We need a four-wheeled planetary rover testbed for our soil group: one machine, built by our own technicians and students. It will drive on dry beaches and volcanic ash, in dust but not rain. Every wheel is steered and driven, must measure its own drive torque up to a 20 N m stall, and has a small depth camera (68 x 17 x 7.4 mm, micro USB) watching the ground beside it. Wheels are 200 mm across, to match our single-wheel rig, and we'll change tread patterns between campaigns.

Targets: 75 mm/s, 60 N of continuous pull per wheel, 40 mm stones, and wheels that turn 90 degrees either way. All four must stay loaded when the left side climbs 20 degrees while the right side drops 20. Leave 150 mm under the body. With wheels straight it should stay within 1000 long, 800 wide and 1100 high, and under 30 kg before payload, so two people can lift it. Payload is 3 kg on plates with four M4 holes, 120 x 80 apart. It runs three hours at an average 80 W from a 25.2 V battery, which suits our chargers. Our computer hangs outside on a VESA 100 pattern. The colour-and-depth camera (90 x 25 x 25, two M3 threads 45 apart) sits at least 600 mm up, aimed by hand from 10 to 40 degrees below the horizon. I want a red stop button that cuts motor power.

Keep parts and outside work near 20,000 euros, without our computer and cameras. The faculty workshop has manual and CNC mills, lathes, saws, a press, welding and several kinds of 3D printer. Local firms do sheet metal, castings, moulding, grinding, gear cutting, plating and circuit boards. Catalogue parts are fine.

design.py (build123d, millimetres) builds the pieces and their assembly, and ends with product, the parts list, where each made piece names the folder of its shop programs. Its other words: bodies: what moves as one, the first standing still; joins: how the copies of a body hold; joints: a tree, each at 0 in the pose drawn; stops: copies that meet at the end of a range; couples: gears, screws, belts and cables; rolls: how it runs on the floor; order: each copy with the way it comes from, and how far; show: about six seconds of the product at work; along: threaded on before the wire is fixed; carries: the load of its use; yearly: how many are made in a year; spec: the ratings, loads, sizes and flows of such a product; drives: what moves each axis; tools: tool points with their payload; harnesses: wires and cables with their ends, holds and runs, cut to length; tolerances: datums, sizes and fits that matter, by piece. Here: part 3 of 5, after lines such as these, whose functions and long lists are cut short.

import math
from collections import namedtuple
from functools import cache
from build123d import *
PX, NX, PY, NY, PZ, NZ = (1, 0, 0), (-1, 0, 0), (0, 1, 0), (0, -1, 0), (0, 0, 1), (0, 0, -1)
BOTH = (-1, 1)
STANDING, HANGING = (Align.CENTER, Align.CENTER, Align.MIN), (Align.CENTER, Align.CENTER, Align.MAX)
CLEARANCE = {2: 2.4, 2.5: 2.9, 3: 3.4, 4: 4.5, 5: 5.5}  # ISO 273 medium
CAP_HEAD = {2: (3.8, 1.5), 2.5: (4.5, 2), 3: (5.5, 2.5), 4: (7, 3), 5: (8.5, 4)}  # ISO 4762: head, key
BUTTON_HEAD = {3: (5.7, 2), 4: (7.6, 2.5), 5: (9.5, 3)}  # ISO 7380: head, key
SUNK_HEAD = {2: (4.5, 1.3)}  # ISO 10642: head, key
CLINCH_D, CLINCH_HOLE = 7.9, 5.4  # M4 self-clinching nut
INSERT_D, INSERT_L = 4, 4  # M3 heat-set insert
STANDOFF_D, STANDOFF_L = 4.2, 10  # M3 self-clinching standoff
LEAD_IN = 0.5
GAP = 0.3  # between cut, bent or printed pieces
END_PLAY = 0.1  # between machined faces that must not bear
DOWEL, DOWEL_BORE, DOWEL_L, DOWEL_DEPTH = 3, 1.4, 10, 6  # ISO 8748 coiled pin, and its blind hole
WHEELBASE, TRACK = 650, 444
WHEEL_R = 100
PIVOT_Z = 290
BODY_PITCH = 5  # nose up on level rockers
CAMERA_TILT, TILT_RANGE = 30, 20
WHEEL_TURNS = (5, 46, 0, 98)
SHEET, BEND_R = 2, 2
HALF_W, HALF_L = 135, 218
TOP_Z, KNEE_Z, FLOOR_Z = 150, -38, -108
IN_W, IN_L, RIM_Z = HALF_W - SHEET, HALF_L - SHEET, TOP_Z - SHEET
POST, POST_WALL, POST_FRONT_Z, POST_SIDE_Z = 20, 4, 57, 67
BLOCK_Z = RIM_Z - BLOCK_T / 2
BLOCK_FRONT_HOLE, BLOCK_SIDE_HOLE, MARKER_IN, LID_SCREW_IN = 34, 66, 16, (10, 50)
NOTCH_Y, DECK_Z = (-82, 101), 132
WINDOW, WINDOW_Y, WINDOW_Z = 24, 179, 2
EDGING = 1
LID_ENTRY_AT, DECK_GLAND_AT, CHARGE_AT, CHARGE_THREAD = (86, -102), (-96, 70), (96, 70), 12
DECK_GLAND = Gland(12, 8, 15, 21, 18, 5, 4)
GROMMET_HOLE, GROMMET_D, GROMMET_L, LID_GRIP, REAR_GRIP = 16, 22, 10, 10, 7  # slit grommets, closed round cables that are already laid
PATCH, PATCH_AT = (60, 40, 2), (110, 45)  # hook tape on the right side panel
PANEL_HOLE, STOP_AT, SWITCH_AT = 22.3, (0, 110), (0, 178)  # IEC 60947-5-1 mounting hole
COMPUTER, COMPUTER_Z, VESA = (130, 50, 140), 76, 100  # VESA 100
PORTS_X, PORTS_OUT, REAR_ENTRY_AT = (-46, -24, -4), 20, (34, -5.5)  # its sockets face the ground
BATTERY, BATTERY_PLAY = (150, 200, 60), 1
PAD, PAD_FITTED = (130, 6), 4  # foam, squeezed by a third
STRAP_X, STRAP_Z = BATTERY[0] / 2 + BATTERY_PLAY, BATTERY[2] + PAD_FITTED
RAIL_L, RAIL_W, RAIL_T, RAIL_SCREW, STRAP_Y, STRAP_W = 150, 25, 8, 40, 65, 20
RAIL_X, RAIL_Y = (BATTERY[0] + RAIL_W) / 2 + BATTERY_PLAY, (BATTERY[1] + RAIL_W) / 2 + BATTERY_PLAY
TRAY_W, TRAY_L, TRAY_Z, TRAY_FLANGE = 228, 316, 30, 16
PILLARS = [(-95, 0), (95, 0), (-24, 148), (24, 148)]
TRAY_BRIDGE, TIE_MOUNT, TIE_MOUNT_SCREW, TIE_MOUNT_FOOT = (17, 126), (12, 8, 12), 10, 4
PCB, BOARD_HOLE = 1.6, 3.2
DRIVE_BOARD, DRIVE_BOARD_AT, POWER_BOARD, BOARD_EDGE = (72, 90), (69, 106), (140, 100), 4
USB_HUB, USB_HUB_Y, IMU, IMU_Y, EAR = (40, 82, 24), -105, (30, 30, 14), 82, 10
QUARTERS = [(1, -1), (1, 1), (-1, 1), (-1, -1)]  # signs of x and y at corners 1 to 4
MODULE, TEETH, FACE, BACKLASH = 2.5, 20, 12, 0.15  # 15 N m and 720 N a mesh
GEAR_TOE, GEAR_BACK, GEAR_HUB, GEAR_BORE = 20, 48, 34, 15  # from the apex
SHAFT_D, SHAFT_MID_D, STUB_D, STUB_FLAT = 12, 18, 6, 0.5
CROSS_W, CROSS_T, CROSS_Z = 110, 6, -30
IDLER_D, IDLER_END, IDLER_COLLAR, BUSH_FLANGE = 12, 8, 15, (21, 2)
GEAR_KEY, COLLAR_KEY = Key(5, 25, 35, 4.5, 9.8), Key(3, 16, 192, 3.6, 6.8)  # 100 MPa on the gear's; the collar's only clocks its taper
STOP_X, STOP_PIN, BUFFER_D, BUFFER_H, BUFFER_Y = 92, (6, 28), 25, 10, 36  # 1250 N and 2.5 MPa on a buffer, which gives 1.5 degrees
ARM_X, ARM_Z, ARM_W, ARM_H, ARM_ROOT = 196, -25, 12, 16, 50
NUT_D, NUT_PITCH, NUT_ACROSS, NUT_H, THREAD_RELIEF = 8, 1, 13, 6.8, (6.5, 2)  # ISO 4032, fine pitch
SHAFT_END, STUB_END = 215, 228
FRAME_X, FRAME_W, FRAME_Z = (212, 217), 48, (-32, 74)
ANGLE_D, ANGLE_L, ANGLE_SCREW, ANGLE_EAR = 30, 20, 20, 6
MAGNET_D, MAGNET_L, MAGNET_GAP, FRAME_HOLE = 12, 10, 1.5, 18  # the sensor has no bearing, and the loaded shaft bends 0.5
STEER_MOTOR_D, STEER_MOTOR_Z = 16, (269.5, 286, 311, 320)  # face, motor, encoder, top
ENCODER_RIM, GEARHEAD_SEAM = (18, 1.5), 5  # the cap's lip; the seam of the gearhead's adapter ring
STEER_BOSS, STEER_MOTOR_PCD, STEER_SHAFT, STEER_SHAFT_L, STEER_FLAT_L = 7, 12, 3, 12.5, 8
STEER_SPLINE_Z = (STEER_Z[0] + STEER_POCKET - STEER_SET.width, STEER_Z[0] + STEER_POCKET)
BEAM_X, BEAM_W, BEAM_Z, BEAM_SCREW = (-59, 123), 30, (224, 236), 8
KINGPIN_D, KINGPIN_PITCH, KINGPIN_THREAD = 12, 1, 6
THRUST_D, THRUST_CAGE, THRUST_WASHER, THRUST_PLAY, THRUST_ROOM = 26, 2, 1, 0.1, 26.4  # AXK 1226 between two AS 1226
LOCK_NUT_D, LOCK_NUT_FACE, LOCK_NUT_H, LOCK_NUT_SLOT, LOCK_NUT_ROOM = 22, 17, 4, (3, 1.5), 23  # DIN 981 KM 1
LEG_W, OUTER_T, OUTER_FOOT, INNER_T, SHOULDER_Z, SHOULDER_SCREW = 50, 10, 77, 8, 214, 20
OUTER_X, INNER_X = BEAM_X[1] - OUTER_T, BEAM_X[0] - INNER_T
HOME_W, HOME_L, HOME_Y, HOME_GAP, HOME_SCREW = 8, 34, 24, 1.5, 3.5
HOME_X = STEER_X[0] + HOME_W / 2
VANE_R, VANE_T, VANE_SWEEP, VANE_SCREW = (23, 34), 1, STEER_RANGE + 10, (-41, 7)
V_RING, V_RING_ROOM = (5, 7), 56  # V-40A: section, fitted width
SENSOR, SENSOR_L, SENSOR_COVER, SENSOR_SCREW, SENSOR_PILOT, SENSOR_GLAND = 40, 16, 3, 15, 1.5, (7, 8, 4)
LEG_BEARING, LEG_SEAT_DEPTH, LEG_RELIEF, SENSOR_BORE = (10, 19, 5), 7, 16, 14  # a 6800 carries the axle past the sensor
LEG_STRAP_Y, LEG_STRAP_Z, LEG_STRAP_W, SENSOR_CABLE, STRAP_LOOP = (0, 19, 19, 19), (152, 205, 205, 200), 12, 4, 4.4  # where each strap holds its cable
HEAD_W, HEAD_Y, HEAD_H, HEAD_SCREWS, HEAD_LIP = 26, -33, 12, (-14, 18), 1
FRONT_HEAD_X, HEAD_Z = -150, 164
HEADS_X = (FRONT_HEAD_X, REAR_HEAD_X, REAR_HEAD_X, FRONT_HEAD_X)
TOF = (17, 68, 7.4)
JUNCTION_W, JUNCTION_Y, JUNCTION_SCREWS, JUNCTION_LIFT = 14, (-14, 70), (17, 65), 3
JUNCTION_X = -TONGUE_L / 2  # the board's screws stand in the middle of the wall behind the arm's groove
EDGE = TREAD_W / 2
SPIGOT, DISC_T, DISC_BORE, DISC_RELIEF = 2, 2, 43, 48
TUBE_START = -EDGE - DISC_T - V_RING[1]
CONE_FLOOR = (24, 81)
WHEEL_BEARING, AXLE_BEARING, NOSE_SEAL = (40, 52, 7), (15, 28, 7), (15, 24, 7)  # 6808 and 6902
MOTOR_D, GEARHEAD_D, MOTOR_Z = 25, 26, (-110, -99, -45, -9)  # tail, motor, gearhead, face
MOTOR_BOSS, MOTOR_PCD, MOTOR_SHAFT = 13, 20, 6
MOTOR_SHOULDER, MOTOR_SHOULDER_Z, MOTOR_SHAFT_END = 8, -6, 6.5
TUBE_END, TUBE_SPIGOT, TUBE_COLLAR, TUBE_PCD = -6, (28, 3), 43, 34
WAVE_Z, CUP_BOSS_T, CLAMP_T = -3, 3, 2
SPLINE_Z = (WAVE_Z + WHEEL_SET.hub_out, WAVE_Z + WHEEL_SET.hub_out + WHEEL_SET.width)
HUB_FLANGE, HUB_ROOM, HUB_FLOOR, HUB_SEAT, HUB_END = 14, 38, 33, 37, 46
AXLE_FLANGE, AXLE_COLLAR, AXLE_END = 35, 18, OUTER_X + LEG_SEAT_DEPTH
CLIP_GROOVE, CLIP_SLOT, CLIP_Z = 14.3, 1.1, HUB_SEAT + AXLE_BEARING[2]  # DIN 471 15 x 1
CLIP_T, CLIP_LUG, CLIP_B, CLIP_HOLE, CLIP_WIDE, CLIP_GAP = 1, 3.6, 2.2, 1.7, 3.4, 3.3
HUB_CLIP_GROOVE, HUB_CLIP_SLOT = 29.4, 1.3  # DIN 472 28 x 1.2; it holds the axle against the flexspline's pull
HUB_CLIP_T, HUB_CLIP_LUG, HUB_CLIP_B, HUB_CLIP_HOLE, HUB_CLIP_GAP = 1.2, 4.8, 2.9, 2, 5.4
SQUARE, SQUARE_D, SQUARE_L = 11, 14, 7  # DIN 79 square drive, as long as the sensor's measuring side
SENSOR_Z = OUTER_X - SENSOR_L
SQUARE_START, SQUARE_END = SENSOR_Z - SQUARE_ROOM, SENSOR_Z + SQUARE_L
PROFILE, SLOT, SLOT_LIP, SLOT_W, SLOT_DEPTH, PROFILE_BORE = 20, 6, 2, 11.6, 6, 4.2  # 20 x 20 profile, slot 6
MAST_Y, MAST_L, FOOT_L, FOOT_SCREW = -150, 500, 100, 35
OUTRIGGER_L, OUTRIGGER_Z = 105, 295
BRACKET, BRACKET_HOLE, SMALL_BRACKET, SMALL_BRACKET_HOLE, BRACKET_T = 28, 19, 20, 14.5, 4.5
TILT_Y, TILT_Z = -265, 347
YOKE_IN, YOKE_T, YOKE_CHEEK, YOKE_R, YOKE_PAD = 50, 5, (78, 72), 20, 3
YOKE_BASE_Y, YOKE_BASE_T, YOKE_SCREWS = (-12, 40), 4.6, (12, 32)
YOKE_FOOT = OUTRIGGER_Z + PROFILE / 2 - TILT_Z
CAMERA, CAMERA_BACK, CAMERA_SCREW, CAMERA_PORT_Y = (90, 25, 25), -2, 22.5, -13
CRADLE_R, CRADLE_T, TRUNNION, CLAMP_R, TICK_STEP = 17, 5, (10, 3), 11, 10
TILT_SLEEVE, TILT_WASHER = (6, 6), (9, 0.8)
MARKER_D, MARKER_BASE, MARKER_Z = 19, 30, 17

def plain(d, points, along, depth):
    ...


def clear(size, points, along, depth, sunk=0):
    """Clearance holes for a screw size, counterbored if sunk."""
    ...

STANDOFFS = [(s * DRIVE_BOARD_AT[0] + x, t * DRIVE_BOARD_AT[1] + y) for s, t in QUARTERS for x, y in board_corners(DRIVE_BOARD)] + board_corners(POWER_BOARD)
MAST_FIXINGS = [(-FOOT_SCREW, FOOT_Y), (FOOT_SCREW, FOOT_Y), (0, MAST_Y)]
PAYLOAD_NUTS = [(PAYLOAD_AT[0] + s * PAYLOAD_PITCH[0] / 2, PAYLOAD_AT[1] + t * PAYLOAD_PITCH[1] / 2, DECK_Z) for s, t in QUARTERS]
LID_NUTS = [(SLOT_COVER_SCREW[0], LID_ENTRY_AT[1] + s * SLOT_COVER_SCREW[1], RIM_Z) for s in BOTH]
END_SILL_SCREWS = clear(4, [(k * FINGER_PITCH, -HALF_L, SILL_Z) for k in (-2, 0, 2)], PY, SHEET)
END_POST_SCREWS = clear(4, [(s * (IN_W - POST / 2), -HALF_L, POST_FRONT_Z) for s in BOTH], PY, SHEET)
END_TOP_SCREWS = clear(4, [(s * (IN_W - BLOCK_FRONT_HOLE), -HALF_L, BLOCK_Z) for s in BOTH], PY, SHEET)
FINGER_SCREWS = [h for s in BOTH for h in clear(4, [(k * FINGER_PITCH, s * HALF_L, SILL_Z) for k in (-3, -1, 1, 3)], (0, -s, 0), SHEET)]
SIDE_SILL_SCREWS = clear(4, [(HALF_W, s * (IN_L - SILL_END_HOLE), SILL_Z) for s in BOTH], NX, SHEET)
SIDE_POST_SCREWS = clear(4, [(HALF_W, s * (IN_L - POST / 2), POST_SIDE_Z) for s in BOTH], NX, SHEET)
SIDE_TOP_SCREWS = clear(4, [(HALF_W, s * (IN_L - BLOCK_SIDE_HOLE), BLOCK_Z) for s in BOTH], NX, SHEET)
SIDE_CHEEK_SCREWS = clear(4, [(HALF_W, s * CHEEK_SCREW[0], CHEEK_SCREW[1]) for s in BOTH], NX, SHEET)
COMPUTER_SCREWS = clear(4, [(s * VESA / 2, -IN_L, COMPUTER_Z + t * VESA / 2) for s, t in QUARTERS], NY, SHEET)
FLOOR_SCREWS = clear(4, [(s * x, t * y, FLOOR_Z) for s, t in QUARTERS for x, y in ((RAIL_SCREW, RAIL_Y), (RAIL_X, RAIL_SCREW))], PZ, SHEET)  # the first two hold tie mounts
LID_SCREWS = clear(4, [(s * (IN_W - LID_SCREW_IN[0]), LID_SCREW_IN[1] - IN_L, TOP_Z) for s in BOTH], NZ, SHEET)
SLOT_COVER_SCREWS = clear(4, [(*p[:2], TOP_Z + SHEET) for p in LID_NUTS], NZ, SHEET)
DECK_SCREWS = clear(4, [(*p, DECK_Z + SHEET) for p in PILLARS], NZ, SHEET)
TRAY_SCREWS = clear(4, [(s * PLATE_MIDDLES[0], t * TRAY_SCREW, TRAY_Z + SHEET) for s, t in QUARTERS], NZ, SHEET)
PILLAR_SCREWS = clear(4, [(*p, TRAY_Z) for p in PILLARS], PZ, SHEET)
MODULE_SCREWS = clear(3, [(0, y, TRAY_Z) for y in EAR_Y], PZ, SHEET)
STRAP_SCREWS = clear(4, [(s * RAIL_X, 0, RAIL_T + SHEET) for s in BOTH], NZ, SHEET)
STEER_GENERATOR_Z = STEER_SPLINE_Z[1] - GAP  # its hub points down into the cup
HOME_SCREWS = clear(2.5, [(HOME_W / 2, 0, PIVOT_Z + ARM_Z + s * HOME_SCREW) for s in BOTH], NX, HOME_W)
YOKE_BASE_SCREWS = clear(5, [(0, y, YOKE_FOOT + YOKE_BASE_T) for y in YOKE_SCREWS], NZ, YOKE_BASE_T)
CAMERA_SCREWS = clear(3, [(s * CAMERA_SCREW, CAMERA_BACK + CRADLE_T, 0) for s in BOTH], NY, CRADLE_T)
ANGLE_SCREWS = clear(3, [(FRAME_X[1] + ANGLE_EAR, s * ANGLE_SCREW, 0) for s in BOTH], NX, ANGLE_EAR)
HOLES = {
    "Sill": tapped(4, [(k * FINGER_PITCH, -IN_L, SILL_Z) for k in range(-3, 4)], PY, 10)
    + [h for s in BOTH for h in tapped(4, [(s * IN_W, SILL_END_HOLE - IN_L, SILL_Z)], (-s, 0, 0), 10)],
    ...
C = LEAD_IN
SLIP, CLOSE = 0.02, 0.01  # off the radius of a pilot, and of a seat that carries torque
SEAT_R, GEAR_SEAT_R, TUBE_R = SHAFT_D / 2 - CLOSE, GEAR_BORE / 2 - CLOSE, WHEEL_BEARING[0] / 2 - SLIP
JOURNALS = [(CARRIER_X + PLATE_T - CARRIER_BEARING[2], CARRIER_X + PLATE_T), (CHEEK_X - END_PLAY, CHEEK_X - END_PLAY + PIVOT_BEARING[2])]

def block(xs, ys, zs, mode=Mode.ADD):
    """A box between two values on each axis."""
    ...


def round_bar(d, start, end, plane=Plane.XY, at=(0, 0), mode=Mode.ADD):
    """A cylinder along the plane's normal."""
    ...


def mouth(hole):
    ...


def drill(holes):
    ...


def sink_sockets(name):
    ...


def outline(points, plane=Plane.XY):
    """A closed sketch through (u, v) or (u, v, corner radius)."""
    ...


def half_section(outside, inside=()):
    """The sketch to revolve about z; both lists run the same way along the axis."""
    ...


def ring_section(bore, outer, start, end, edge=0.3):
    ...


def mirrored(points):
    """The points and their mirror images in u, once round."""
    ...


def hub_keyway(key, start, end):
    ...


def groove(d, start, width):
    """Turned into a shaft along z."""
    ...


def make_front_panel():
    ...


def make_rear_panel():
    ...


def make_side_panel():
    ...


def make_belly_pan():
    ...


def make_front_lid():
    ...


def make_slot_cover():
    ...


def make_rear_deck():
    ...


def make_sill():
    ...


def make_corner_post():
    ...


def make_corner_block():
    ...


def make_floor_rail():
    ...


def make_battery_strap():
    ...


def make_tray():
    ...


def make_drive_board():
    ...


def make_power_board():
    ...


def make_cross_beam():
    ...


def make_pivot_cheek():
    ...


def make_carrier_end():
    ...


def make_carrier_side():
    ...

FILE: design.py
def make_camera_yoke():
    out = YOKE_IN + YOKE_T
    with BuildPart() as yoke:
        with BuildSketch(Plane.YZ.offset(YOKE_IN), Plane.YZ.offset(-out)):
            RectangleRounded(*YOKE_CHEEK, YOKE_R)
            Polygon((YOKE_BASE_Y[0], YOKE_FOOT), (YOKE_BASE_Y[1] - 10, YOKE_FOOT), (YOKE_BASE_Y[1] - 10, 0), (YOKE_BASE_Y[0], 0), align=None)
        extrude(amount=YOKE_T)
        with BuildSketch(Plane.YZ.offset(out)):  # raised pad over the trunnion's groove
            RectangleRounded(YOKE_CHEEK[0] - 4, YOKE_CHEEK[1] - 4, YOKE_R + 6)
        extrude(amount=YOKE_PAD)
        chamfer(yoke.edges().group_by(Axis.X)[-1], YOKE_PAD - LEAD_IN)
        base = [(out, YOKE_BASE_Y[0]), (out, YOKE_BASE_Y[1] - 10), (YOKE_IN, YOKE_BASE_Y[1] - 10), (PROFILE, YOKE_BASE_Y[1])]
        extrude(outline(mirrored(base), Plane.XY.offset(YOKE_FOOT)), YOKE_BASE_T, dir=PZ)
        with BuildSketch(Plane.YZ.offset(YOKE_IN)):  # the cradle's trunnion drops in from above
            with Locations((0, YOKE_CHEEK[1] / 2)):
                SlotCenterToCenter(YOKE_CHEEK[1], TRUNNION[0] + 2 * GAP, rotation=90)
        extrude(amount=TRUNNION[1] + GAP, mode=Mode.SUBTRACT)
        with BuildSketch(Plane.YZ.offset(-out)):
            Circle(TILT_SLEEVE[0] / 2 + GAP)
            SlotArc(Edge.make_circle(CLAMP_R, start_angle=CAMERA_TILT - TILT_RANGE + 1, end_angle=CAMERA_TILT + TILT_RANGE - 1), CLEARANCE[3])  # clamp screw
            SlotArc(Edge.make_circle(1 - CAMERA_PORT_Y, start_angle=138 + CAMERA_TILT, end_angle=222 + CAMERA_TILT), 13)  # camera plug
        extrude(amount=YOKE_T, mode=Mode.SUBTRACT)
        with BuildSketch(Plane.YZ.offset(-YOKE_IN)):  # tilt scale
            with PolarLocations(CRADLE_R + 11, 9, 90 - 4 * TICK_STEP, 9 * TICK_STEP):
                Rectangle(7, 1)
        extrude(amount=-0.6, mode=Mode.SUBTRACT)
        drill(YOKE_BASE_SCREWS)
    return yoke.part


def make_camera_cradle():
    inner, near = CAMERA[0] / 2 + GAP, YOKE_IN - 2 * GAP
    with BuildPart() as cradle:
        block((-inner, inner), (CAMERA_BACK, CAMERA_BACK + CRADLE_T), (-CAMERA[2] / 2, CAMERA[2] / 2))
        for start, end in ((-YOKE_IN, -inner), (inner, near)):  # each end rises to a pointer
            pointer = [(-7, -CAMERA[2] / 2), (CRADLE_R, -CAMERA[2] / 2), (CRADLE_R, 6, 4), (0, CRADLE_R + 7, 1), (-7, CAMERA[2] / 2, 4)]
            extrude(outline(pointer, Plane.YZ.offset(start)), end - start, dir=PX)
        round_bar(TRUNNION[0], near, near + TRUNNION[1], Plane.YZ)
        drill(CAMERA_SCREWS + plain(INSERT_D, [(-YOKE_IN, y, 0) for y in (0, CLAMP_R)], PX, YOKE_IN - inner))
    return cradle.part


# ---------------------------------------------------------------- standard parts
def key_socket(across, top):
    with BuildSketch(Plane.XY.offset(top)) as sketch:
        RegularPolygon(across / 2, 6, major_radius=False)
    return sketch.sketch


@cache
def make_cap_screw(d, length):
    head, key = CAP_HEAD[d]
    with BuildPart() as screw:
        revolve(half_section([(d / 2, -length, 0.12 * d), (d / 2, 0), (head / 2, 0), (head / 2, d, 0.1 * d)]), Axis.Z)
        extrude(key_socket(key, d), -0.55 * d, mode=Mode.SUBTRACT)
    return screw.part


@cache
def make_button_screw(d, length):
    head, key = BUTTON_HEAD[d]
    high = 0.55 * d
    with BuildPart() as screw:
        with BuildSketch(Plane.XZ):
            with BuildLine():
                Polyline((0.22 * head, high), (0, high), (0, -length), (0.38 * d, -length), (d / 2, 0.12 * d - length), (d / 2, 0), (head / 2, 0), (head / 2, 0.15 * high))
                RadiusArc((head / 2, 0.15 * high), (0.22 * head, high), -0.6 * head)
            make_face()
        revolve(axis=Axis.Z)
        extrude(key_socket(key, high), -0.6 * high, mode=Mode.SUBTRACT)
    return screw.part


def make_sunk_screw(d, length):
    head, key = SUNK_HEAD[d]
    with BuildPart() as screw:
        revolve(half_section([(d / 2, -length, 0.12 * d), (d / 2, (d - head) / 2), (head / 2, 0)]), Axis.Z)
        extrude(key_socket(key, 0), -0.4 * d, mode=Mode.SUBTRACT)
    return screw.part


def make_set_screw(d, length):
    with BuildPart() as screw:
        revolve(half_section([(d / 2, -length, 0.12 * d), (d / 2, 0)]), Axis.Z)
        extrude(key_socket(d / 2, 0), -d / 2, mode=Mode.SUBTRACT)
    return screw.part


def make_ring(bore, outer, start, end, edge=0.1):
    """A washer, spacer, insert, standoff or pin."""
    with BuildPart() as ring:
        revolve(ring_section(bore, outer, start, end, edge), Axis.Z)
    return ring.part


def make_dowel():
    return make_ring(DOWEL_BORE, DOWEL, -DOWEL_L / 2, DOWEL_L / 2, 0.2)


def make_bearing_ring(size, outer):
    bore, od, width = size
    split = (bore + 0.32 * (od - bore)) / 2
    with BuildPart() as ring:
        if outer:  # with its balls and seals, which lie below the faces
            land = od / 2 - 0.16 * (od - bore)
            revolve(half_section([(od / 2, 0, 0.3), (od / 2, width, 0.3)],
                                 [(land, 0), (land, 0.3), (split + 0.03, 0.3), (split + 0.03, width - 0.3), (land, width - 0.3), (land, width)]), Axis.Z)
        else:
            revolve(half_section([(split, 0), (split, width)], [(bore / 2, 0, 0.3), (bore / 2, width, 0.3)]), Axis.Z)
    return ring.part


def make_lip_seal(size):
    bore, od, width = (size[0] / 2, size[1] / 2, size[2])
    with BuildPart() as seal:
        revolve(outline([(od, 0), (od, width), (bore + 0.6, width), (bore, 1.2), (bore, 0.6), (bore + 1.4, 0.6), (bore + 1.6, width - 1.2), (od - 1.2, width - 1.2), (od - 1.2, 0)], Plane.XZ), Axis.Z)
    return seal.part


def make_v_ring():
    bore, top, face = TUBE_R - 0.5, TUBE_R + V_RING[0], -EDGE - DISC_T  # stretched onto the motor tube, its lip bent back 2 mm by the disc
    with BuildPart() as seal:
        revolve(outline([(bore, TUBE_START), (top, TUBE_START), (top, face - 3.6), (bore + 2.2, face - 2.6), (top + 0.4, face - 0.8),
                         (top + 0.4, face), (top - 0.6, face), (bore, face - 1.6)], Plane.XZ), Axis.Z)
    return seal.part


def make_key(size):
    with BuildPart() as key:
        with BuildSketch():
            SlotOverall(size.length, size.width)
        extrude(amount=size.width)
        chamfer(key.edges().filter_by(Plane.XY), 0.2)
    return key.part


def make_square_key(size):
    with BuildPart() as key:
        Box(size.length, size.width, size.width, align=STANDING)
        chamfer(key.edges().filter_by(Axis.X), 0.2)
    return key.part


def make_lock_nut():
    bore, face, rim = KINGPIN_D / 2, LOCK_NUT_FACE / 2, LOCK_NUT_D / 2
    with BuildPart() as nut:
        revolve(half_section([(face, 0), (rim, (rim - face) * math.tan(math.radians(30))), (rim, LOCK_NUT_H, 0.2)], [(bore, 0), (bore, LOCK_NUT_H)]), Axis.Z)
        with PolarLocations(rim, 4, 45):  # spanner slots
            Box(2 * LOCK_NUT_SLOT[1], LOCK_NUT_SLOT[0], LOCK_NUT_H, align=STANDING, mode=Mode.SUBTRACT)
    return nut.part


def make_thrust_ring(thickness):  # a washer, or the cage with its needles as one plain ring
    return make_ring(KINGPIN_D + THRUST_PLAY, THRUST_D, 0, thickness)


def make_circlip():
    inner, across = CLIP_GROOVE / 2, (CLIP_GAP + CLIP_WIDE) / 2
    with BuildPart() as ring:
        with BuildSketch() as flat:
            with Locations((0, 0.2 * CLIP_B)):
                Circle(inner + 0.8 * CLIP_B)
            with Locations(*[(s * across, -0.6 * inner) for s in BOTH]):
                Rectangle(CLIP_WIDE, inner + CLIP_LUG, align=(Align.CENTER, Align.MAX))
            Circle(inner + CLIP_LUG, mode=Mode.INTERSECT)
            Circle(inner, mode=Mode.SUBTRACT)
            Rectangle(CLIP_GAP, inner + 2 * CLIP_LUG, align=(Align.CENTER, Align.MAX), mode=Mode.SUBTRACT)
            fillet(flat.vertices(), 0.15 * CLIP_B)
            with Locations(*[(s * across, -math.sqrt((inner + CLIP_LUG - CLIP_HOLE) ** 2 - across**2)) for s in BOTH]):
                Circle(CLIP_HOLE / 2, mode=Mode.SUBTRACT)
        extrude(amount=CLIP_T)
    return ring.part


def make_hub_circlip():
    outer, across = HUB_CLIP_GROOVE / 2, HUB_CLIP_GAP / 2 + HUB_CLIP_HOLE
    reach = outer - HUB_CLIP_LUG + HUB_CLIP_HOLE
    turn = math.asin(across / reach)
    with BuildPart() as ring:
        with BuildSketch() as flat:
            Circle(outer + HUB_CLIP_B)
            with Locations((0, -0.2 * HUB_CLIP_B)):
                Circle(outer - 0.8 * HUB_CLIP_B, mode=Mode.SUBTRACT)
            with Locations(*[Rot(0, 0, s * math.degrees(turn)) * Pos(-s * HUB_CLIP_GAP / 4, -outer) for s in BOTH]):
                Rectangle(2 * HUB_CLIP_HOLE + HUB_CLIP_GAP / 2, 2 * HUB_CLIP_LUG)
            Circle(outer, mode=Mode.INTERSECT)
            Rectangle(HUB_CLIP_GAP, 2 * outer, align=(Align.CENTER, Align.MAX), mode=Mode.SUBTRACT)
            fillet(flat.vertices(), 0.2 * HUB_CLIP_B)
            with Locations(*[(s * across, -reach * math.cos(turn)) for s in BOTH]):
                Circle(HUB_CLIP_HOLE / 2, mode=Mode.SUBTRACT)
        extrude(amount=HUB_CLIP_T)
    return ring.part


def make_collar_nut():
    corner = NUT_ACROSS / math.sqrt(3)
    with BuildPart() as nut:
        extrude(key_socket(NUT_ACROSS, 0), NUT_H)
        revolve(half_section([(corner + 0.1, 0, 0.9), (corner + 0.1, NUT_H, 0.9)], [(NUT_D / 2, 0), (NUT_D / 2, NUT_H)]), Axis.Z, mode=Mode.INTERSECT)
    return nut.part


def make_clinch_nut():
    with BuildPart() as nut:
        revolve(half_section([(CLINCH_HOLE / 2, -0.9), (CLINCH_HOLE / 2, 0), (CLINCH_D / 2, 0), (CLINCH_D / 2, 2)], [(2, -0.9), (2, 2)]), Axis.Z)
    return nut.part


def make_slit_grommet(grip):  # its slit is drawn shut
    rim, neck, end = GROMMET_D / 2, GROMMET_HOLE / 2, GROMMET_L / 2
    with BuildPart() as grommet:
        revolve(half_section([(rim, -end, 2), (rim, -SHEET / 2), (neck, -SHEET / 2), (neck, SHEET / 2), (rim, SHEET / 2), (rim, end, 2)], [(grip / 2, -end, C), (grip / 2, end, C)]), Axis.Z)
    return grommet.part


def make_hook_patch():
    with BuildPart() as patch:
        with BuildSketch(Plane.YZ):
            RectangleRounded(*PATCH[:2], 2)
        extrude(amount=-PATCH[2])
    return patch.part


def make_window_grommet():
    with BuildPart() as grommet:
        with BuildSketch():
            RectangleRounded(WINDOW + 2 * EDGING, WINDOW + 2 * EDGING, 2 + EDGING)
            RectangleRounded(WINDOW - 2 * EDGING, WINDOW - 2 * EDGING, 2 - EDGING, mode=Mode.SUBTRACT)
        extrude(amount=SHEET / 2 + EDGING, both=True)
        with BuildSketch():  # the groove for the panel
            Rectangle(2 * WINDOW, 2 * WINDOW)
            RectangleRounded(WINDOW, WINDOW, 2, mode=Mode.SUBTRACT)
        extrude(amount=SHEET / 2, both=True, mode=Mode.SUBTRACT)
    return grommet.part


def make_gland(size):
    # Body, dome nut and tightened insert are one solid with one bore
    neck, cap = size.thread / 2, size.across / 2
    with BuildPart() as gland:
        revolve(half_section([(cap, -size.height, cap / 4), (cap, -size.nut - 3), (neck, -size.nut - 3), (neck, size.length, C)],
                             [(size.grip / 2, -size.height, C), (size.grip / 2, size.length, C)]), Axis.Z)
        with BuildSketch():
            RegularPolygon(cap, 6, major_radius=False)
            Circle(neck, mode=Mode.SUBTRACT)
        extrude(amount=-size.nut)
    return gland.part


def make_panel_nut(d, across, start, end):
    with BuildPart() as nut:
        extrude(key_socket(across, start), end - start)
        round_bar(d, start, end, mode=Mode.SUBTRACT)
    return nut.part


def make_battery_pad():
    with BuildPart() as pad:
        block((-PAD[0] / 2, PAD[0] / 2), (-STRAP_W / 2, STRAP_W / 2), (STRAP_Z - PAD[1], STRAP_Z))
    return pad.part


def make_deck_pillar():
    with BuildPart() as pillar:
        extrude(key_socket(7, 0), DECK_Z - TRAY_Z - SHEET)
        drill(HOLES["Deck pillar"])
    return pillar.part


def make_buffer():
    with BuildPart() as buffer:
        revolve(half_section([(3, -CROSS_T, 0.6), (3, 0), (BUFFER_D / 2, 0), (BUFFER_D / 2, BUFFER_H, 1)]), Axis.Z)
    return buffer.part


def make_slot_nut():
    with BuildPart() as nut:
        extrude(outline(mirrored([(3.2, -3.2), (4.2, -2.2), (4.2, 0), (2.9, 0), (2.9, 0.5)]), Plane.YZ), 5, both=True)
        drill(HOLES["Slot nut"])
    return nut.part


def make_corner_bracket(leg, hole):
    with BuildPart() as bracket:
        extrude(outline([(0, 0), (leg, 0), (leg, BRACKET_T), (BRACKET_T, leg), (0, leg)], Plane.XZ), PROFILE / 2, both=True)
        block((BRACKET_T, leg), (2.5 - PROFILE / 2, PROFILE / 2 - 2.5), (BRACKET_T, leg), Mode.SUBTRACT)
        with BuildSketch():
            with Locations(((hole + PROFILE / 2) / 2, 0)):
                SlotCenterToCenter(hole - PROFILE / 2, CLEARANCE[5])
        extrude(amount=BRACKET_T, mode=Mode.SUBTRACT)
        drill(clear(5, [(0, 0, hole)], PX, BRACKET_T))
    return bracket.part


def make_tie_mount():
    wide, _, high = TIE_MOUNT
    with BuildPart() as mount:
        Box(*TIE_MOUNT, align=STANDING)
        block((-wide / 2, wide / 2), (0, TIE_MOUNT_SCREW + wide / 2), (0, TIE_MOUNT_FOOT))
        block((-3, 3), (-wide, wide), (high - 5, high - 2), Mode.SUBTRACT)  # under the bridge
        drill(clear(4, [(0, TIE_MOUNT_SCREW, 0)], PZ, TIE_MOUNT_FOOT))
    return mount.part


def make_leg_strap(loop_y):
    with BuildPart() as strap:
        for grow, mode in ((1.5, Mode.ADD), (0, Mode.SUBTRACT)):
            with BuildSketch():
                with Locations((OUTER_X + OUTER_T / 2, 0)):
                    RectangleRounded(OUTER_T + 2 * grow, LEG_W + 2 * grow, grow + 0.05)
                with Locations((OUTER_X, loop_y)):  # the loop round the cable
                    SlotCenterToCenter(STRAP_LOOP, STRAP_LOOP + 2 * grow)
            extrude(amount=LEG_STRAP_W / 2, both=True, mode=mode)
    return strap.part


# ---------------------------------------------------------------- bought drive parts
def tooth_gap(share):
    """A mitre gear's tooth gap on the back cone, at a share of the cone distance."""
    pitch_r = MODULE * TEETH / 2
    virtual, angle = pitch_r * math.sqrt(2), math.radians(20)
    base = virtual * math.cos(angle)

    def flank(r, side):
        at = math.acos(min(base / r, 1))
        half = (math.pi * MODULE / 2 + BACKLASH / 2) / (2 * virtual) + (math.tan(at) - at) - (math.tan(angle) - angle)
        return share * (r * math.cos(half) - virtual), share * side * r * math.sin(half)

    root, tip = virtual - 1.25 * MODULE, virtual + 1.2 * MODULE
    with BuildSketch(Plane((share * pitch_r, 0, share * pitch_r), x_dir=(1, 0, -1), z_dir=(1, 0, 1))) as sketch:
        with BuildLine():
            Polyline(flank(base, -1), flank(root, -1), flank(root, 1), flank(base, 1))
            for side in BOTH:
                ThreePointArc(flank(base, side), flank(virtual, side), flank(tip, side))
            Line(flank(tip, -1), flank(tip, 1))
        make_face()
    return sketch.sketch

@cache
def make_mitre_gear(keyed):
    pitch_r, rise = MODULE * TEETH / 2, MODULE / math.sqrt(2)
    toe = 1 - FACE / (pitch_r * math.sqrt(2))
    blank = [(2 * toe * pitch_r - GEAR_TOE, GEAR_TOE), (toe * (pitch_r + rise), toe * (pitch_r - rise)), (pitch_r + rise, pitch_r - rise),
             (GEAR_HUB / 2, 2 * pitch_r - GEAR_HUB / 2), (GEAR_HUB / 2, GEAR_BACK, C)]
    with BuildPart() as gap:
        loft([tooth_gap(0.5), tooth_gap(1.1)], ruled=True)
    with BuildPart() as gear:
        revolve(half_section(blank, [(GEAR_BORE / 2, GEAR_TOE), (GEAR_BORE / 2, GEAR_BACK, 0.3)]), Axis.Z)
        with PolarLocations(0, TEETH, 180 / TEETH if keyed else 0):  # the keyway lies under a tooth
            add(gap.part, mode=Mode.SUBTRACT)
        if keyed:
            hub_keyway(GEAR_KEY, GEAR_TOE, GEAR_BACK)
    return gear.part


def make_idler_bush():
    back = GEAR_BACK + BUSH_FLANGE[1]
    with BuildPart() as bush:
        revolve(half_section([(GEAR_BORE / 2 + 0.015, GEAR_TOE, 0.3), (GEAR_BORE / 2 + 0.015, GEAR_BACK), (BUSH_FLANGE[0] / 2, GEAR_BACK), (BUSH_FLANGE[0] / 2, back)],
                             [(IDLER_D / 2 + 0.015, GEAR_TOE, 0.3), (IDLER_D / 2 + 0.015, back, 0.3)]), Axis.Z)
    return bush.part


def make_angle_sensor():
    with BuildPart() as case:
        round_bar(ANGLE_D, FRAME_X[1], FRAME_X[1] + ANGLE_L, Plane.YZ)
        chamfer(case.edges().group_by(Axis.X)[-1], 1.5)
        with BuildSketch(Plane.YZ.offset(FRAME_X[1])):
            SlotCenterToCenter(2 * ANGLE_SCREW - 4, 14)
        extrude(amount=ANGLE_EAR)
        block((FRAME_X[1] + 8, FRAME_X[1] + ANGLE_L - 2), (-2, 12), (0, ANGLE_D / 2 + 4))  # cable outlet
        round_bar(MAGNET_D + 2 * MAGNET_GAP, FRAME_X[1], STUB_END + MAGNET_GAP, Plane.YZ, mode=Mode.SUBTRACT)
        drill(ANGLE_SCREWS)
    return case.part


def make_angle_sensor_rotor():
    with BuildPart() as rotor:
        revolve(ring_section(STUB_D, MAGNET_D, STUB_END - MAGNET_L, STUB_END), Axis.Z)
        drill(HOLES["Angle sensor rotor"])
    return rotor.part


def make_steering_gearhead():
    face, back = STEER_MOTOR_Z[:2]
    with BuildPart() as head:
        revolve(half_section([(STEER_BOSS / 2 - 0.01, face - 2, 0.3), (STEER_BOSS / 2 - 0.01, face), (STEER_MOTOR_D / 2, face, 0.3), (STEER_MOTOR_D / 2, back, 0.3)]), Axis.Z)
        round_bar(STEER_SHAFT + 0.06, face - 2, face + 6, mode=Mode.SUBTRACT)
        groove(STEER_MOTOR_D - 2 * GAP, back - GEARHEAD_SEAM, 1)
        drill(HOLES["Steering gearhead"])
    return head.part


def make_steering_encoder():
    (start, top), (rim, lip), r = STEER_MOTOR_Z[2:], ENCODER_RIM, (STEER_MOTOR_D + C) / 2
    with BuildPart() as encoder:
        revolve(half_section([(r, start, C), (r, top - lip), (rim / 2, top - lip), (rim / 2, top, C)]), Axis.Z)
    return encoder.part


def make_motor_shaft(d, start, end, flat):
    with BuildPart() as shaft:
        revolve(ring_section(0, d, start, end), Axis.Z)
        block((d / 2 - 0.5, d), (-d, d), flat, Mode.SUBTRACT)
    return shaft.part


def make_wheel_motor_shaft():
    start = MOTOR_Z[3] - 10
    with BuildPart() as shaft:
        add(make_motor_shaft(MOTOR_SHAFT, start, MOTOR_SHAFT_END, (WAVE_Z - 1, MOTOR_SHAFT_END)))
        round_bar(MOTOR_SHOULDER, start, MOTOR_SHOULDER_Z)
        drill(HOLES["Wheel motor shaft"])
    return shaft.part


def make_wheel_gearhead():
    back, face = MOTOR_Z[2:]
    with BuildPart() as head:
        revolve(half_section([(GEARHEAD_D / 2, back, C), (GEARHEAD_D / 2, face, C), (MOTOR_BOSS / 2 - 0.01, face), (MOTOR_BOSS / 2 - 0.01, face + 2, 0.3)]), Axis.Z)
        round_bar(MOTOR_SHOULDER + 0.06, face - 10, face + 2, mode=Mode.SUBTRACT)
        drill(HOLES["Wheel gearhead"])
    return head.part


def make_circular_spline(size):
    with BuildPart() as ring:
        Cylinder(size.d / 2, size.width, align=STANDING)
        chamfer(ring.edges().filter_by(GeomType.CIRCLE), 0.01 * size.d)
        Hole(0.501 * size.pitch_d)  # the fine teeth (0.2 to 1 mm high) are smooth faces here
        with PolarLocations(size.pcd / 2, size.screws):
            Hole(size.hole / 2)
    return ring.part


def make_flexspline(size):
    r, t = 0.4965 * size.pitch_d, 0.012 * size.pitch_d  # outside radius and wall of the cup
    low, b = size.hub_out + size.width - size.length, size.boss / 2
    with BuildPart() as cup:
        with BuildSketch(Plane.XZ):
            with BuildLine():
                Polyline((0, low), (b, low), (b, low + t / 2), (r - 4 * t, low + t / 2), (r - t / 2, low + 4 * t), (r - t / 2, -t), (r, 0), (r, size.width),
                         (r - 1.5 * t, size.width), (r - 1.5 * t, -t), (r - 1.5 * t, low + 4.5 * t), (r - 4.5 * t, low + 1.5 * t), (b, low + 1.5 * t), (b, low + 7 * t), (0, low + 7 * t), close=True)
            make_face()
        revolve(axis=Axis.Z)
        Hole(size.bore / 2)
        with PolarLocations(size.boss_pcd / 2, size.screws):
            Hole(size.hole / 2)
    return cup.part


def make_wave_generator(size):
    ball, mid = 0.07 * size.pitch_d, 0.41 * size.pitch_d  # balls of the thin bearing and their circle; it is round here, not elliptic
    top, screws = size.width + size.hub_out, size.width + size.hub_out / 2
    with BuildPart() as plug:
        Cylinder(0.475 * size.pitch_d, size.width - GAP, align=STANDING)
        with BuildSketch(Plane.XY.offset(size.width)):  # gap between the races, where the balls show
            Circle(mid + 0.4 * ball)
            Circle(mid - 0.4 * ball, mode=Mode.SUBTRACT)
        extrude(amount=-size.width / 2, mode=Mode.SUBTRACT)
        with Locations((0, 0, size.width / 2)):
            with PolarLocations(mid, 23):
                Sphere(ball / 2)
        with Locations((0, 0, top)):
            Cylinder(size.hub / 2, top, align=HANGING)
            Hole(size.shaft / 2)
        with Locations(Location((0, -size.hub / 4, screws), (90, 0, 0)), Location((size.hub / 4, 0, screws), (0, 90, 0))):
            Cylinder(size.set_screw / 2, size.hub / 2, mode=Mode.SUBTRACT)
    return plug.part


def make_torque_sensor():
    with BuildPart() as sensor:
        with BuildSketch(Plane.XY.offset(SENSOR_Z)):
            RectangleRounded(SENSOR, SENSOR, 3)
        extrude(amount=SENSOR_L)
        with BuildSketch(Plane.XY.offset(SENSOR_Z + SENSOR_COVER), Plane.XY.offset(SQUARE_END)):  # its front cover's seam; the sealed gap between its measuring and its fixed side
            Rectangle(SENSOR, SENSOR)
            RectangleRounded(SENSOR - 2, SENSOR - 2, 2, mode=Mode.SUBTRACT)
        extrude(amount=1, mode=Mode.SUBTRACT)
        revolve(half_section([(LEG_BEARING[1] / 2 - SLIP, OUTER_X), (LEG_BEARING[1] / 2 - SLIP, OUTER_X + SENSOR_PILOT, 0.3)]), Axis.Z)
        round_bar(SENSOR_GLAND[0], -SENSOR / 2 - SENSOR_GLAND[1], -SENSOR / 2, Plane.YZ, (0, OUTER_X - SENSOR_GLAND[2]))
        block((-SQUARE / 2, SQUARE / 2), (-SQUARE / 2, SQUARE / 2), (SENSOR_Z, SQUARE_END), Mode.SUBTRACT)  # the axle floats in it and passes on torque only
        round_bar(SENSOR_BORE, SQUARE_END, OUTER_X + SENSOR_PILOT, mode=Mode.SUBTRACT)
        drill(HOLES["Torque sensor"])
    return sensor.part


# ---------------------------------------------------------------- bought electrics and instruments
HOME_Z = BEAM_Z[1] + VANE_T + HOME_GAP


def make_home_sensor():
    with BuildPart() as sensor:
        with BuildSketch(Plane.XY.offset(HOME_Z)):
            RectangleRounded(HOME_W, HOME_W, C)
        extrude(amount=HOME_L)
        drill(HOME_SCREWS)
    return sensor.part


def make_ground_camera():
    with BuildPart() as camera:
        Box(*TOF)
        fillet(camera.edges().filter_by(Axis.Y), 1)
        for y, d in ((-15, 7), (0, 5)):  # lens and lamp
            round_bar(d, -TOF[2] / 2, C - TOF[2] / 2, at=(0, y), mode=Mode.SUBTRACT)
        sink_sockets("Ground camera")
    return camera.part


def make_mast_camera():
    with BuildPart() as camera:
        with BuildSketch(Plane.XZ.offset(-CAMERA_BACK)):
            SlotOverall(CAMERA[0], CAMERA[2])
        extrude(amount=CAMERA[1])
        with BuildSketch(Plane.XZ.offset(CAMERA[1] - CAMERA_BACK)):
            SlotOverall(CAMERA[0] - 3, CAMERA[2] - 3)
        extrude(amount=-1.5, mode=Mode.SUBTRACT)
        with Locations((0, CAMERA_BACK - 7, CAMERA[2] / 2)):
            with GridLocations(3, 0, 21, 1):
                Box(1.4, 5, 2, mode=Mode.SUBTRACT)  # vents
        drill(HOLES["Mast camera"])
        sink_sockets("Mast camera")
    return camera.part


def make_camera_glass():
    front = Plane.XZ.offset(CAMERA[1] - CAMERA_BACK)
    with BuildPart() as glass:
        with BuildSketch(front):
            SlotOverall(CAMERA[0] - 3, CAMERA[2] - 3)
        extrude(amount=-1.5)
        for x, d in ((-32, 10), (-11, 8), (18, 10), (33, 8)):  # imager, projector, imager, colour lens
            round_bar(d, -C, 0, front, (x, 0), Mode.SUBTRACT)
    return glass.part


def make_marker_base():
    with BuildPart() as base:
        with BuildSketch(Plane.XY, Plane.XY.offset(3.5)):
            Circle(MARKER_BASE / 2 + 2)
        extrude(amount=2)
        round_bar(MARKER_BASE - 4, 2, 3.5)
        round_bar(9, 5.5, MARKER_Z - MARKER_D / 2 + 1)
        round_bar(4, -8, 0)
    return base.part


def make_marker_ball():
    with BuildPart() as ball:
        with Locations((0, 0, MARKER_Z)):
            Sphere(MARKER_D / 2)
        split(bisect_by=Plane.XY.offset(MARKER_Z - MARKER_D / 2 + 1))
    return ball.part


def make_battery():
    with BuildPart() as pack:
        Box(*BATTERY, align=STANDING)
        fillet(pack.edges().filter_by(Axis.Y), 4)
        sink_sockets("Battery")
    return pack.part


def make_computer():
    with BuildPart() as case:
        with BuildSketch(Plane.XZ.offset(HALF_L)):
            with Locations((0, COMPUTER_Z)):
                RectangleRounded(COMPUTER[0], COMPUTER[2], 8)
        extrude(amount=COMPUTER[1])
        with Locations((0, -HALF_L - COMPUTER[1], COMPUTER_Z)):
            with GridLocations(10, 0, 11, 1):
                Box(5, 12, COMPUTER[2], mode=Mode.SUBTRACT)  # cooling fins
        drill(HOLES["Computer"])
        sink_sockets("Computer")
    return case.part


def make_module(name, size):
    with BuildPart() as case:
        Box(*size, align=STANDING)
        fillet(case.edges().filter_by(Axis.Z), 2)
        Box(2 * EAR, size[1] + 2 * EAR, 5, align=STANDING)
        drill(HOLES[name])
        sink_sockets(name)
    return case.part


SWITCH_DEPTH, SWITCH_COLLAR = 45, 24


def make_switch_body():
    with BuildPart() as body:
        revolve(half_section([(10, -SWITCH_DEPTH, 1), (10, -14), (11, -14), (11, 0), (15, 0), (15, 12, 2), (10, 12), (10, SWITCH_COLLAR)]), Axis.Z)
    return body.part


def make_stop_head():
    with BuildPart() as head:
        revolve(outline([(0, SWITCH_COLLAR), (12, SWITCH_COLLAR), (12, 32), (20, 34), (20, 45, 4), (0, 46)], Plane.XZ), Axis.Z)
    return head.part


def make_main_switch():  # knob and body are one solid
    with BuildPart() as switch:
        add(make_switch_body())
        revolve(outline([(0, SWITCH_COLLAR), (8, SWITCH_COLLAR), (8, 44), (16, 46), (16, 55, 2), (2, 55), (2, 60, 1), (0, 60)], Plane.XZ), Axis.Z)
        with Locations((0, 0, 50)):
            with PolarLocations(19, 6):
                Cylinder(5, 14, mode=Mode.SUBTRACT)  # finger grips
    return switch.part


CHARGE_PINS, CHARGE_DEPTH = 5.4, 10


def make_charge_socket():
    """Pushed through the deck from below; z = 0 is the deck's underside."""
    neck = CHARGE_THREAD / 2
    with BuildPart() as socket:
        revolve(half_section([(neck, -6.5, C), (neck, -2), (7.5, -2), (7.5, 0), (neck, 0), (neck, 9.5, 0.3)]), Axis.Z)
        round_bar(9.6, 0, 9.5, mode=Mode.SUBTRACT)
        for s in BOTH:
            round_bar(1, -CHARGE_DEPTH, 6, at=(s * CHARGE_PINS / 2, 0))
    return socket.part


# ---------------------------------------------------------------- frames and places
BODY = Pos(0, 0, PIVOT_Z) * Rot(-BODY_PITCH, 0, 0)
ENDS = [BODY, BODY * Rot(0, 0, 180)]  # front and left side; rear and right side
PIVOTS = [Pos(0, 0, PIVOT_Z) * Rot(0, 0, turn) for turn in (0, 180)]
ALONG_X = Rot(0, 90, 0)
SHAFTS = [end * ALONG_X for end in ENDS]
IDLERS = [end * Rot(90, 0, 0) for end in ENDS]
INWARD = (1, -1, 1, -1)  # the way along a corner's y that leads to the rocker axis
CORNERS = [Rot(0, 0, 180 * (k // 2)) * Pos(TRACK / 2, -INWARD[k] * WHEELBASE / 2, 0) for k in range(4)]
ARM_ENDS = [corner * Pos(ARM_X - TRACK / 2, 0, PIVOT_Z + ARM_Z) for corner in CORNERS]
ARMS = [end * Rot(90 - 90 * way, 0, 0) for end, way in zip(ARM_ENDS, INWARD)]
AXLES = [corner * Pos(0, 0, WHEEL_R) * ALONG_X for corner in CORNERS]
WHEELS = [axle * Rot(0, 0, turn) for axle, turn in zip(AXLES, WHEEL_TURNS)]
CUP_SET = Pos(0, 0, SPLINE_Z[1]) * Rot(180, 0, 0)
STEER_SETS = [corner * Pos(0, 0, STEER_SPLINE_Z[0]) for corner in CORNERS]
STEER_ROTORS = [corner * Rot(0, 0, 180) for corner in CORNERS]  # the shaft's flat faces the block's access hole
STEER_GENERATORS = [rotor * Pos(0, 0, STEER_GENERATOR_Z) * Rot(180, 0, 0) for rotor in STEER_ROTORS]
YOKE = BODY * Pos(0, TILT_Y, TILT_Z)
CRADLE = YOKE * Rot(CAMERA_TILT, 0, 0)
FLOOR = BODY * Pos(0, 0, FLOOR_Z + SHEET)
STRAPS = [FLOOR * Pos(0, s * STRAP_Y, 0) for s in BOTH]
MARKERS = [BODY * Pos(s * (IN_W - MARKER_IN), t * (IN_L - MARKER_IN), TOP_Z if t < 0 else RIM_Z) for s, t in QUARTERS]
STOP, SWITCH = (BODY * Pos(*at, DECK_Z + SHEET) for at in (STOP_AT, SWITCH_AT))
BRACKETS = [BODY * Plane(at, x_dir=slotted, z_dir=drilled).location for at, slotted, drilled in (
    ((PROFILE / 2, MAST_Y + PROFILE / 2, TOP_Z + PROFILE / 2), NY, PX),
    ((-PROFILE / 2, MAST_Y + PROFILE / 2, TOP_Z + PROFILE / 2), NY, NX),
    ((0, MAST_Y + PROFILE / 2, TOP_Z + PROFILE), PY, PZ),
    ((0, MAST_Y - PROFILE / 2, OUTRIGGER_Z - PROFILE / 2), NZ, NY),
    ((0, MAST_Y - PROFILE / 2, OUTRIGGER_Z + PROFILE / 2), NY, PZ))]
BRACKET_HOLES = [(PROFILE / 2, BRACKET_HOLE)] * 3 + [(BRACKET_HOLE, BRACKET_HOLE), (SMALL_BRACKET_HOLE, SMALL_BRACKET_HOLE)]


def heads(frames, holes):
    """Where the screws of these holes bear, frame by frame."""
    return [frame * mouth(h) * Pos(0, 0, -h.head[1] if h.head else 0) for frame in frames for h in holes]


SLOT_SCREWS = [frame * place for frame, (a, b) in zip(BRACKETS, BRACKET_HOLES) for place in (Pos(a, 0, BRACKET_T), Pos(BRACKET_T, 0, b) * ALONG_X)] + heads([YOKE], YOKE_BASE_SCREWS)
NUT_TURNS = (90, 0, 90, 0, 90, 0, 0, 0, 0, 0)  # each nut lies along its slot
SLOT_NUTS = ([screw * Pos(0, 0, -BRACKET_T - SLOT_LIP) * Rot(0, 0, turn) for screw, turn in zip(SLOT_SCREWS, NUT_TURNS)]
             + [YOKE * Pos(0, y, YOKE_FOOT - SLOT_LIP) * Rot(0, 0, 90) for y in YOKE_SCREWS]
             + [BODY * Pos(*at, TOP_Z + SLOT_LIP) * Rot(180, 0, 0) for at in MAST_FIXINGS[:2]])
TILT_SCREWS = [CRADLE * Pos(-YOKE_IN, y, 0) * Rot(0, -90, 0) for y in (0, CLAMP_R)]
TILT_WASHERS = [screw * Pos(0, 0, lift) for screw, lift in zip(TILT_SCREWS, (TILT_SLEEVE[1], YOKE_T))]  # the first screw is the pivot, the second the clamp
JUNCTIONS = [end * Pos(JUNCTION_X, 0, ARM_H / 2 + JUNCTION_LIFT) * Rot(0, 0, 90 - 90 * way) for end, way in zip(ARM_ENDS, INWARD)]
BOARD_Z = TRAY_Z + STANDOFF_L
DRIVE_PLACES = [BODY * Pos(s * DRIVE_BOARD_AT[0], t * DRIVE_BOARD_AT[1], BOARD_Z) * Rot(0, 0, 90 + 90 * t) for s, t in QUARTERS]
TIE_MOUNTS = [BODY * Plane((s * (IN_W - POST / 2), t * (IN_L - POST), WINDOW_Z), x_dir=(t, 0, 0), z_dir=(0, -t, 0)).location for s, t in QUARTERS]
BELLY_MOUNTS = [BODY * Pos(*hole.at) * Rot(0, 180, turn) * Pos(0, -TIE_MOUNT_SCREW, 0) for hole, turn in zip(FLOOR_SCREWS, (0, -90))]
LID_ENTRY, CHARGE = BODY * Pos(*LID_ENTRY_AT, RIM_Z + SHEET / 2), BODY * Pos(*CHARGE_AT, DECK_Z)
DECK_ENTRY = BODY * Pos(*DECK_GLAND_AT, DECK_Z + SHEET) * Rot(180, 0, 0)
REAR_ENTRY = ENDS[1] * Pos(REAR_ENTRY_AT[0], -IN_L - SHEET / 2, REAR_ENTRY_AT[1]) * Rot(90, 0, 0)
HOME_SENSORS = [corner * Pos(HOME_X, way * HOME_Y, 0) for corner, way in zip(CORNERS, INWARD)]
VANES = [corner * Pos(0, 0, BEAM_Z[1] + VANE_T / 2) for corner in CORNERS]
HUB_PLACE, IMU_PLACE = (BODY * Pos(0, y, TRAY_Z + SHEET) for y in (USB_HUB_Y, IMU_Y))
GROUND_CAMERAS = [corner * Pos(x - SLIP, way * (HEAD_Y + HEAD_LIP + TOF[1] / 2), HEAD_Z) * Rot(0, 0, 90 - 90 * way) for corner, x, way in zip(CORNERS, HEADS_X, INWARD)]


def copies(piece, places):
    return [place * piece for place in places]


def shifted(frames, *zs):
    return [frame * Pos(0, 0, z) for frame in frames for z in zs]


if __name__ == "__main__":
    carrier_bearings, pivot_bearings = (shifted(SHAFTS, start) for start, _ in JOURNALS)
    leg_bearings = shifted(AXLES, AXLE_END - LEG_BEARING[2])
    wheel_bearings = shifted(AXLES, END_PLAY - EDGE, TUBE_END - WHEEL_BEARING[2])
    axle_bearings = shifted(AXLES, HUB_SEAT, CONE_FLOOR[1])
    steering_set_screws = [hub * Plane(h.at, z_dir=h.along).location * Pos(0, 0, 3 - CLOSE - flat)
                           for hub in STEER_GENERATORS for h, flat in zip(HOLES["Steering wave generator"], (STUB_FLAT, 0))]
    sleeve_inserts = [corner * Pos(x - HEAD_W / 2, way * y, HEAD_Z) * Rot(0, -90, 0) for corner, x, way in zip(CORNERS, HEADS_X, INWARD) for y in HEAD_SCREWS]
    leg_straps = [corner * Pos(0, 0, z) * Rot(90 - 90 * way, 0, 0) for corner, z, way in zip(CORNERS, LEG_STRAP_Z, INWARD)]
    assembly = Compound(children=[
        BODY * make_belly_pan(),  # Belly pan-1
        BODY * make_front_panel(),  # Front panel-1
        ENDS[1] * make_rear_panel(),  # Rear panel-1
        *copies(make_side_panel(), [BODY, BODY * Pos(-HALF_W - IN_W, 0, 0)]),  # Side panel
        BODY * make_front_lid(),  # Front lid-1
        BODY * make_rear_deck(),  # Rear deck-1
        *copies(make_sill(), ENDS),  # Sill
        *copies(make_corner_post(), [BODY * Pos(s * (IN_W - POST / 2), t * (IN_L - POST / 2), 0) * Rot(0, 0, 90 + 90 * t) for s, t in QUARTERS]),  # Corner post
        *copies(make_tie_mount(), TIE_MOUNTS + BELLY_MOUNTS),  # Tie mount
        *copies(make_button_screw(4, 8), [mount * Pos(0, TIE_MOUNT_SCREW, TIE_MOUNT_FOOT) for mount in TIE_MOUNTS]),  # Tie mount screw
        *copies(make_button_screw(4, 12), [mount * Pos(0, TIE_MOUNT_SCREW, TIE_MOUNT_FOOT) for mount in BELLY_MOUNTS]),  # Belly mount screw
        *copies(make_corner_block(), [ENDS[1] * Pos(s * IN_W, -IN_L, BLOCK_Z) * Rot(0, 90 - 90 * s, 0) for s in BOTH]),  # Corner block
        *copies(make_cap_screw(4, 10), heads([BODY], FINGER_SCREWS)),  # Finger screw
        *copies(make_cap_screw(4, 10), heads(ENDS, END_SILL_SCREWS)),  # End panel screw
        *copies(make_cap_screw(4, 10), heads(ENDS, SIDE_SILL_SCREWS)),  # Sill screw
        *copies(make_cap_screw(4, 6), heads(ENDS, SIDE_POST_SCREWS + END_POST_SCREWS)),  # Post screw
        *copies(make_cap_screw(4, 10), heads(ENDS, SIDE_TOP_SCREWS + END_TOP_SCREWS)),  # Top screw
        *copies(make_button_screw(4, 10), heads(ENDS, SIDE_CHEEK_SCREWS)),  # Cheek screw
        *copies(make_button_screw(4, 10), heads([BODY], LID_SCREWS)),  # Lid screw
        *copies(make_button_screw(4, 10), heads([BODY], DECK_SCREWS)),  # Deck screw
        *copies(make_window_grommet(), [BODY * Pos(s * (IN_W + SHEET / 2), t * WINDOW_Y, WINDOW_Z) * ALONG_X for s, t in QUARTERS]),  # Window grommet
        LID_ENTRY * make_slit_grommet(LID_GRIP),  # Lid grommet-1
        REAR_ENTRY * make_slit_grommet(REAR_GRIP),  # Rear grommet-1
        BODY * make_slot_cover(),  # Slot cover-1
        *copies(make_button_screw(4, 8), heads([BODY], SLOT_COVER_SCREWS)),  # Slot cover screw
        *copies(make_clinch_nut(), [BODY * Pos(*at) * Rot(180, 0, 0) for at in PAYLOAD_NUTS + LID_NUTS]),  # Clinch nut
        BODY * Pos(-HALF_W, *PATCH_AT) * make_hook_patch(),  # Hook patch-1
        DECK_ENTRY * make_gland(DECK_GLAND),  # Deck gland-1
        DECK_ENTRY * make_panel_nut(DECK_GLAND.thread, DECK_GLAND.nut_across, SHEET, SHEET + DECK_GLAND.nut),  # Deck gland nut-1
        *copies(make_marker_base(), MARKERS),  # Marker base
        *copies(make_marker_ball(), MARKERS),  # Marker ball

        *copies(make_floor_rail(), [FLOOR * place for s in BOTH for place in (Pos(s * RAIL_X, 0, 0), Pos(0, s * RAIL_Y, 0) * Rot(0, 0, 90))]),  # Floor rail
        *copies(make_button_screw(4, 10), heads([BODY], FLOOR_SCREWS[2:])),  # Floor screw
        FLOOR * make_battery(),  # Battery-1
        *copies(make_battery_strap(), STRAPS),  # Battery strap
        *copies(make_battery_pad(), STRAPS),  # Battery pad
        *copies(make_cap_screw(4, 8), heads(STRAPS, STRAP_SCREWS)),  # Strap screw
        BODY * make_tray(),  # Tray-1
        *copies(make_button_screw(4, 10), heads([BODY], TRAY_SCREWS)),  # Tray screw
        *copies(make_deck_pillar(), [BODY * Pos(*at, TRAY_Z + SHEET) for at in PILLARS]),  # Deck pillar
        *copies(make_button_screw(4, 10), heads([BODY], PILLAR_SCREWS)),  # Pillar screw
        *copies(make_ring(3, STANDOFF_D, 0, STANDOFF_L), [BODY * Pos(*at, TRAY_Z) for at in STANDOFFS]),  # Standoff
        *copies(make_drive_board(), DRIVE_PLACES),  # Drive board
        BODY * Pos(0, 0, BOARD_Z) * make_power_board(),  # Power board-1
        *copies(make_cap_screw(3, 8), [BODY * Pos(*at, BOARD_Z + PCB) for at in STANDOFFS]),  # Board screw
        HUB_PLACE * make_module("USB hub", USB_HUB),  # USB hub-1
        IMU_PLACE * make_module("Inertial unit", IMU),  # Inertial unit-1
        *copies(make_cap_screw(3, 6), heads([BODY], MODULE_SCREWS)),  # Module screw
        ENDS[1] * make_computer(),  # Computer-1
        *copies(make_cap_screw(4, 8), heads(ENDS[1:], COMPUTER_SCREWS)),  # Computer screw
        STOP * make_switch_body(),  # Stop button body-1
        STOP * make_stop_head(),  # Stop button head-1
        SWITCH * make_main_switch(),  # Main switch-1
        *copies(make_panel_nut(22, 27, -SHEET, -SHEET - 6), [STOP, SWITCH]),  # Panel nut
        CHARGE * make_charge_socket(),  # Charge socket-1
        CHARGE * make_panel_nut(CHARGE_THREAD, 14, SHEET, SHEET + 2),  # Charge socket nut-1

        BODY * make_cross_beam(),  # Cross beam-1
        *copies(make_pivot_cheek(), ENDS),  # Pivot cheek
        *copies(make_carrier_end(), ENDS),  # Carrier end
        *copies(make_carrier_side(), ENDS),  # Carrier side
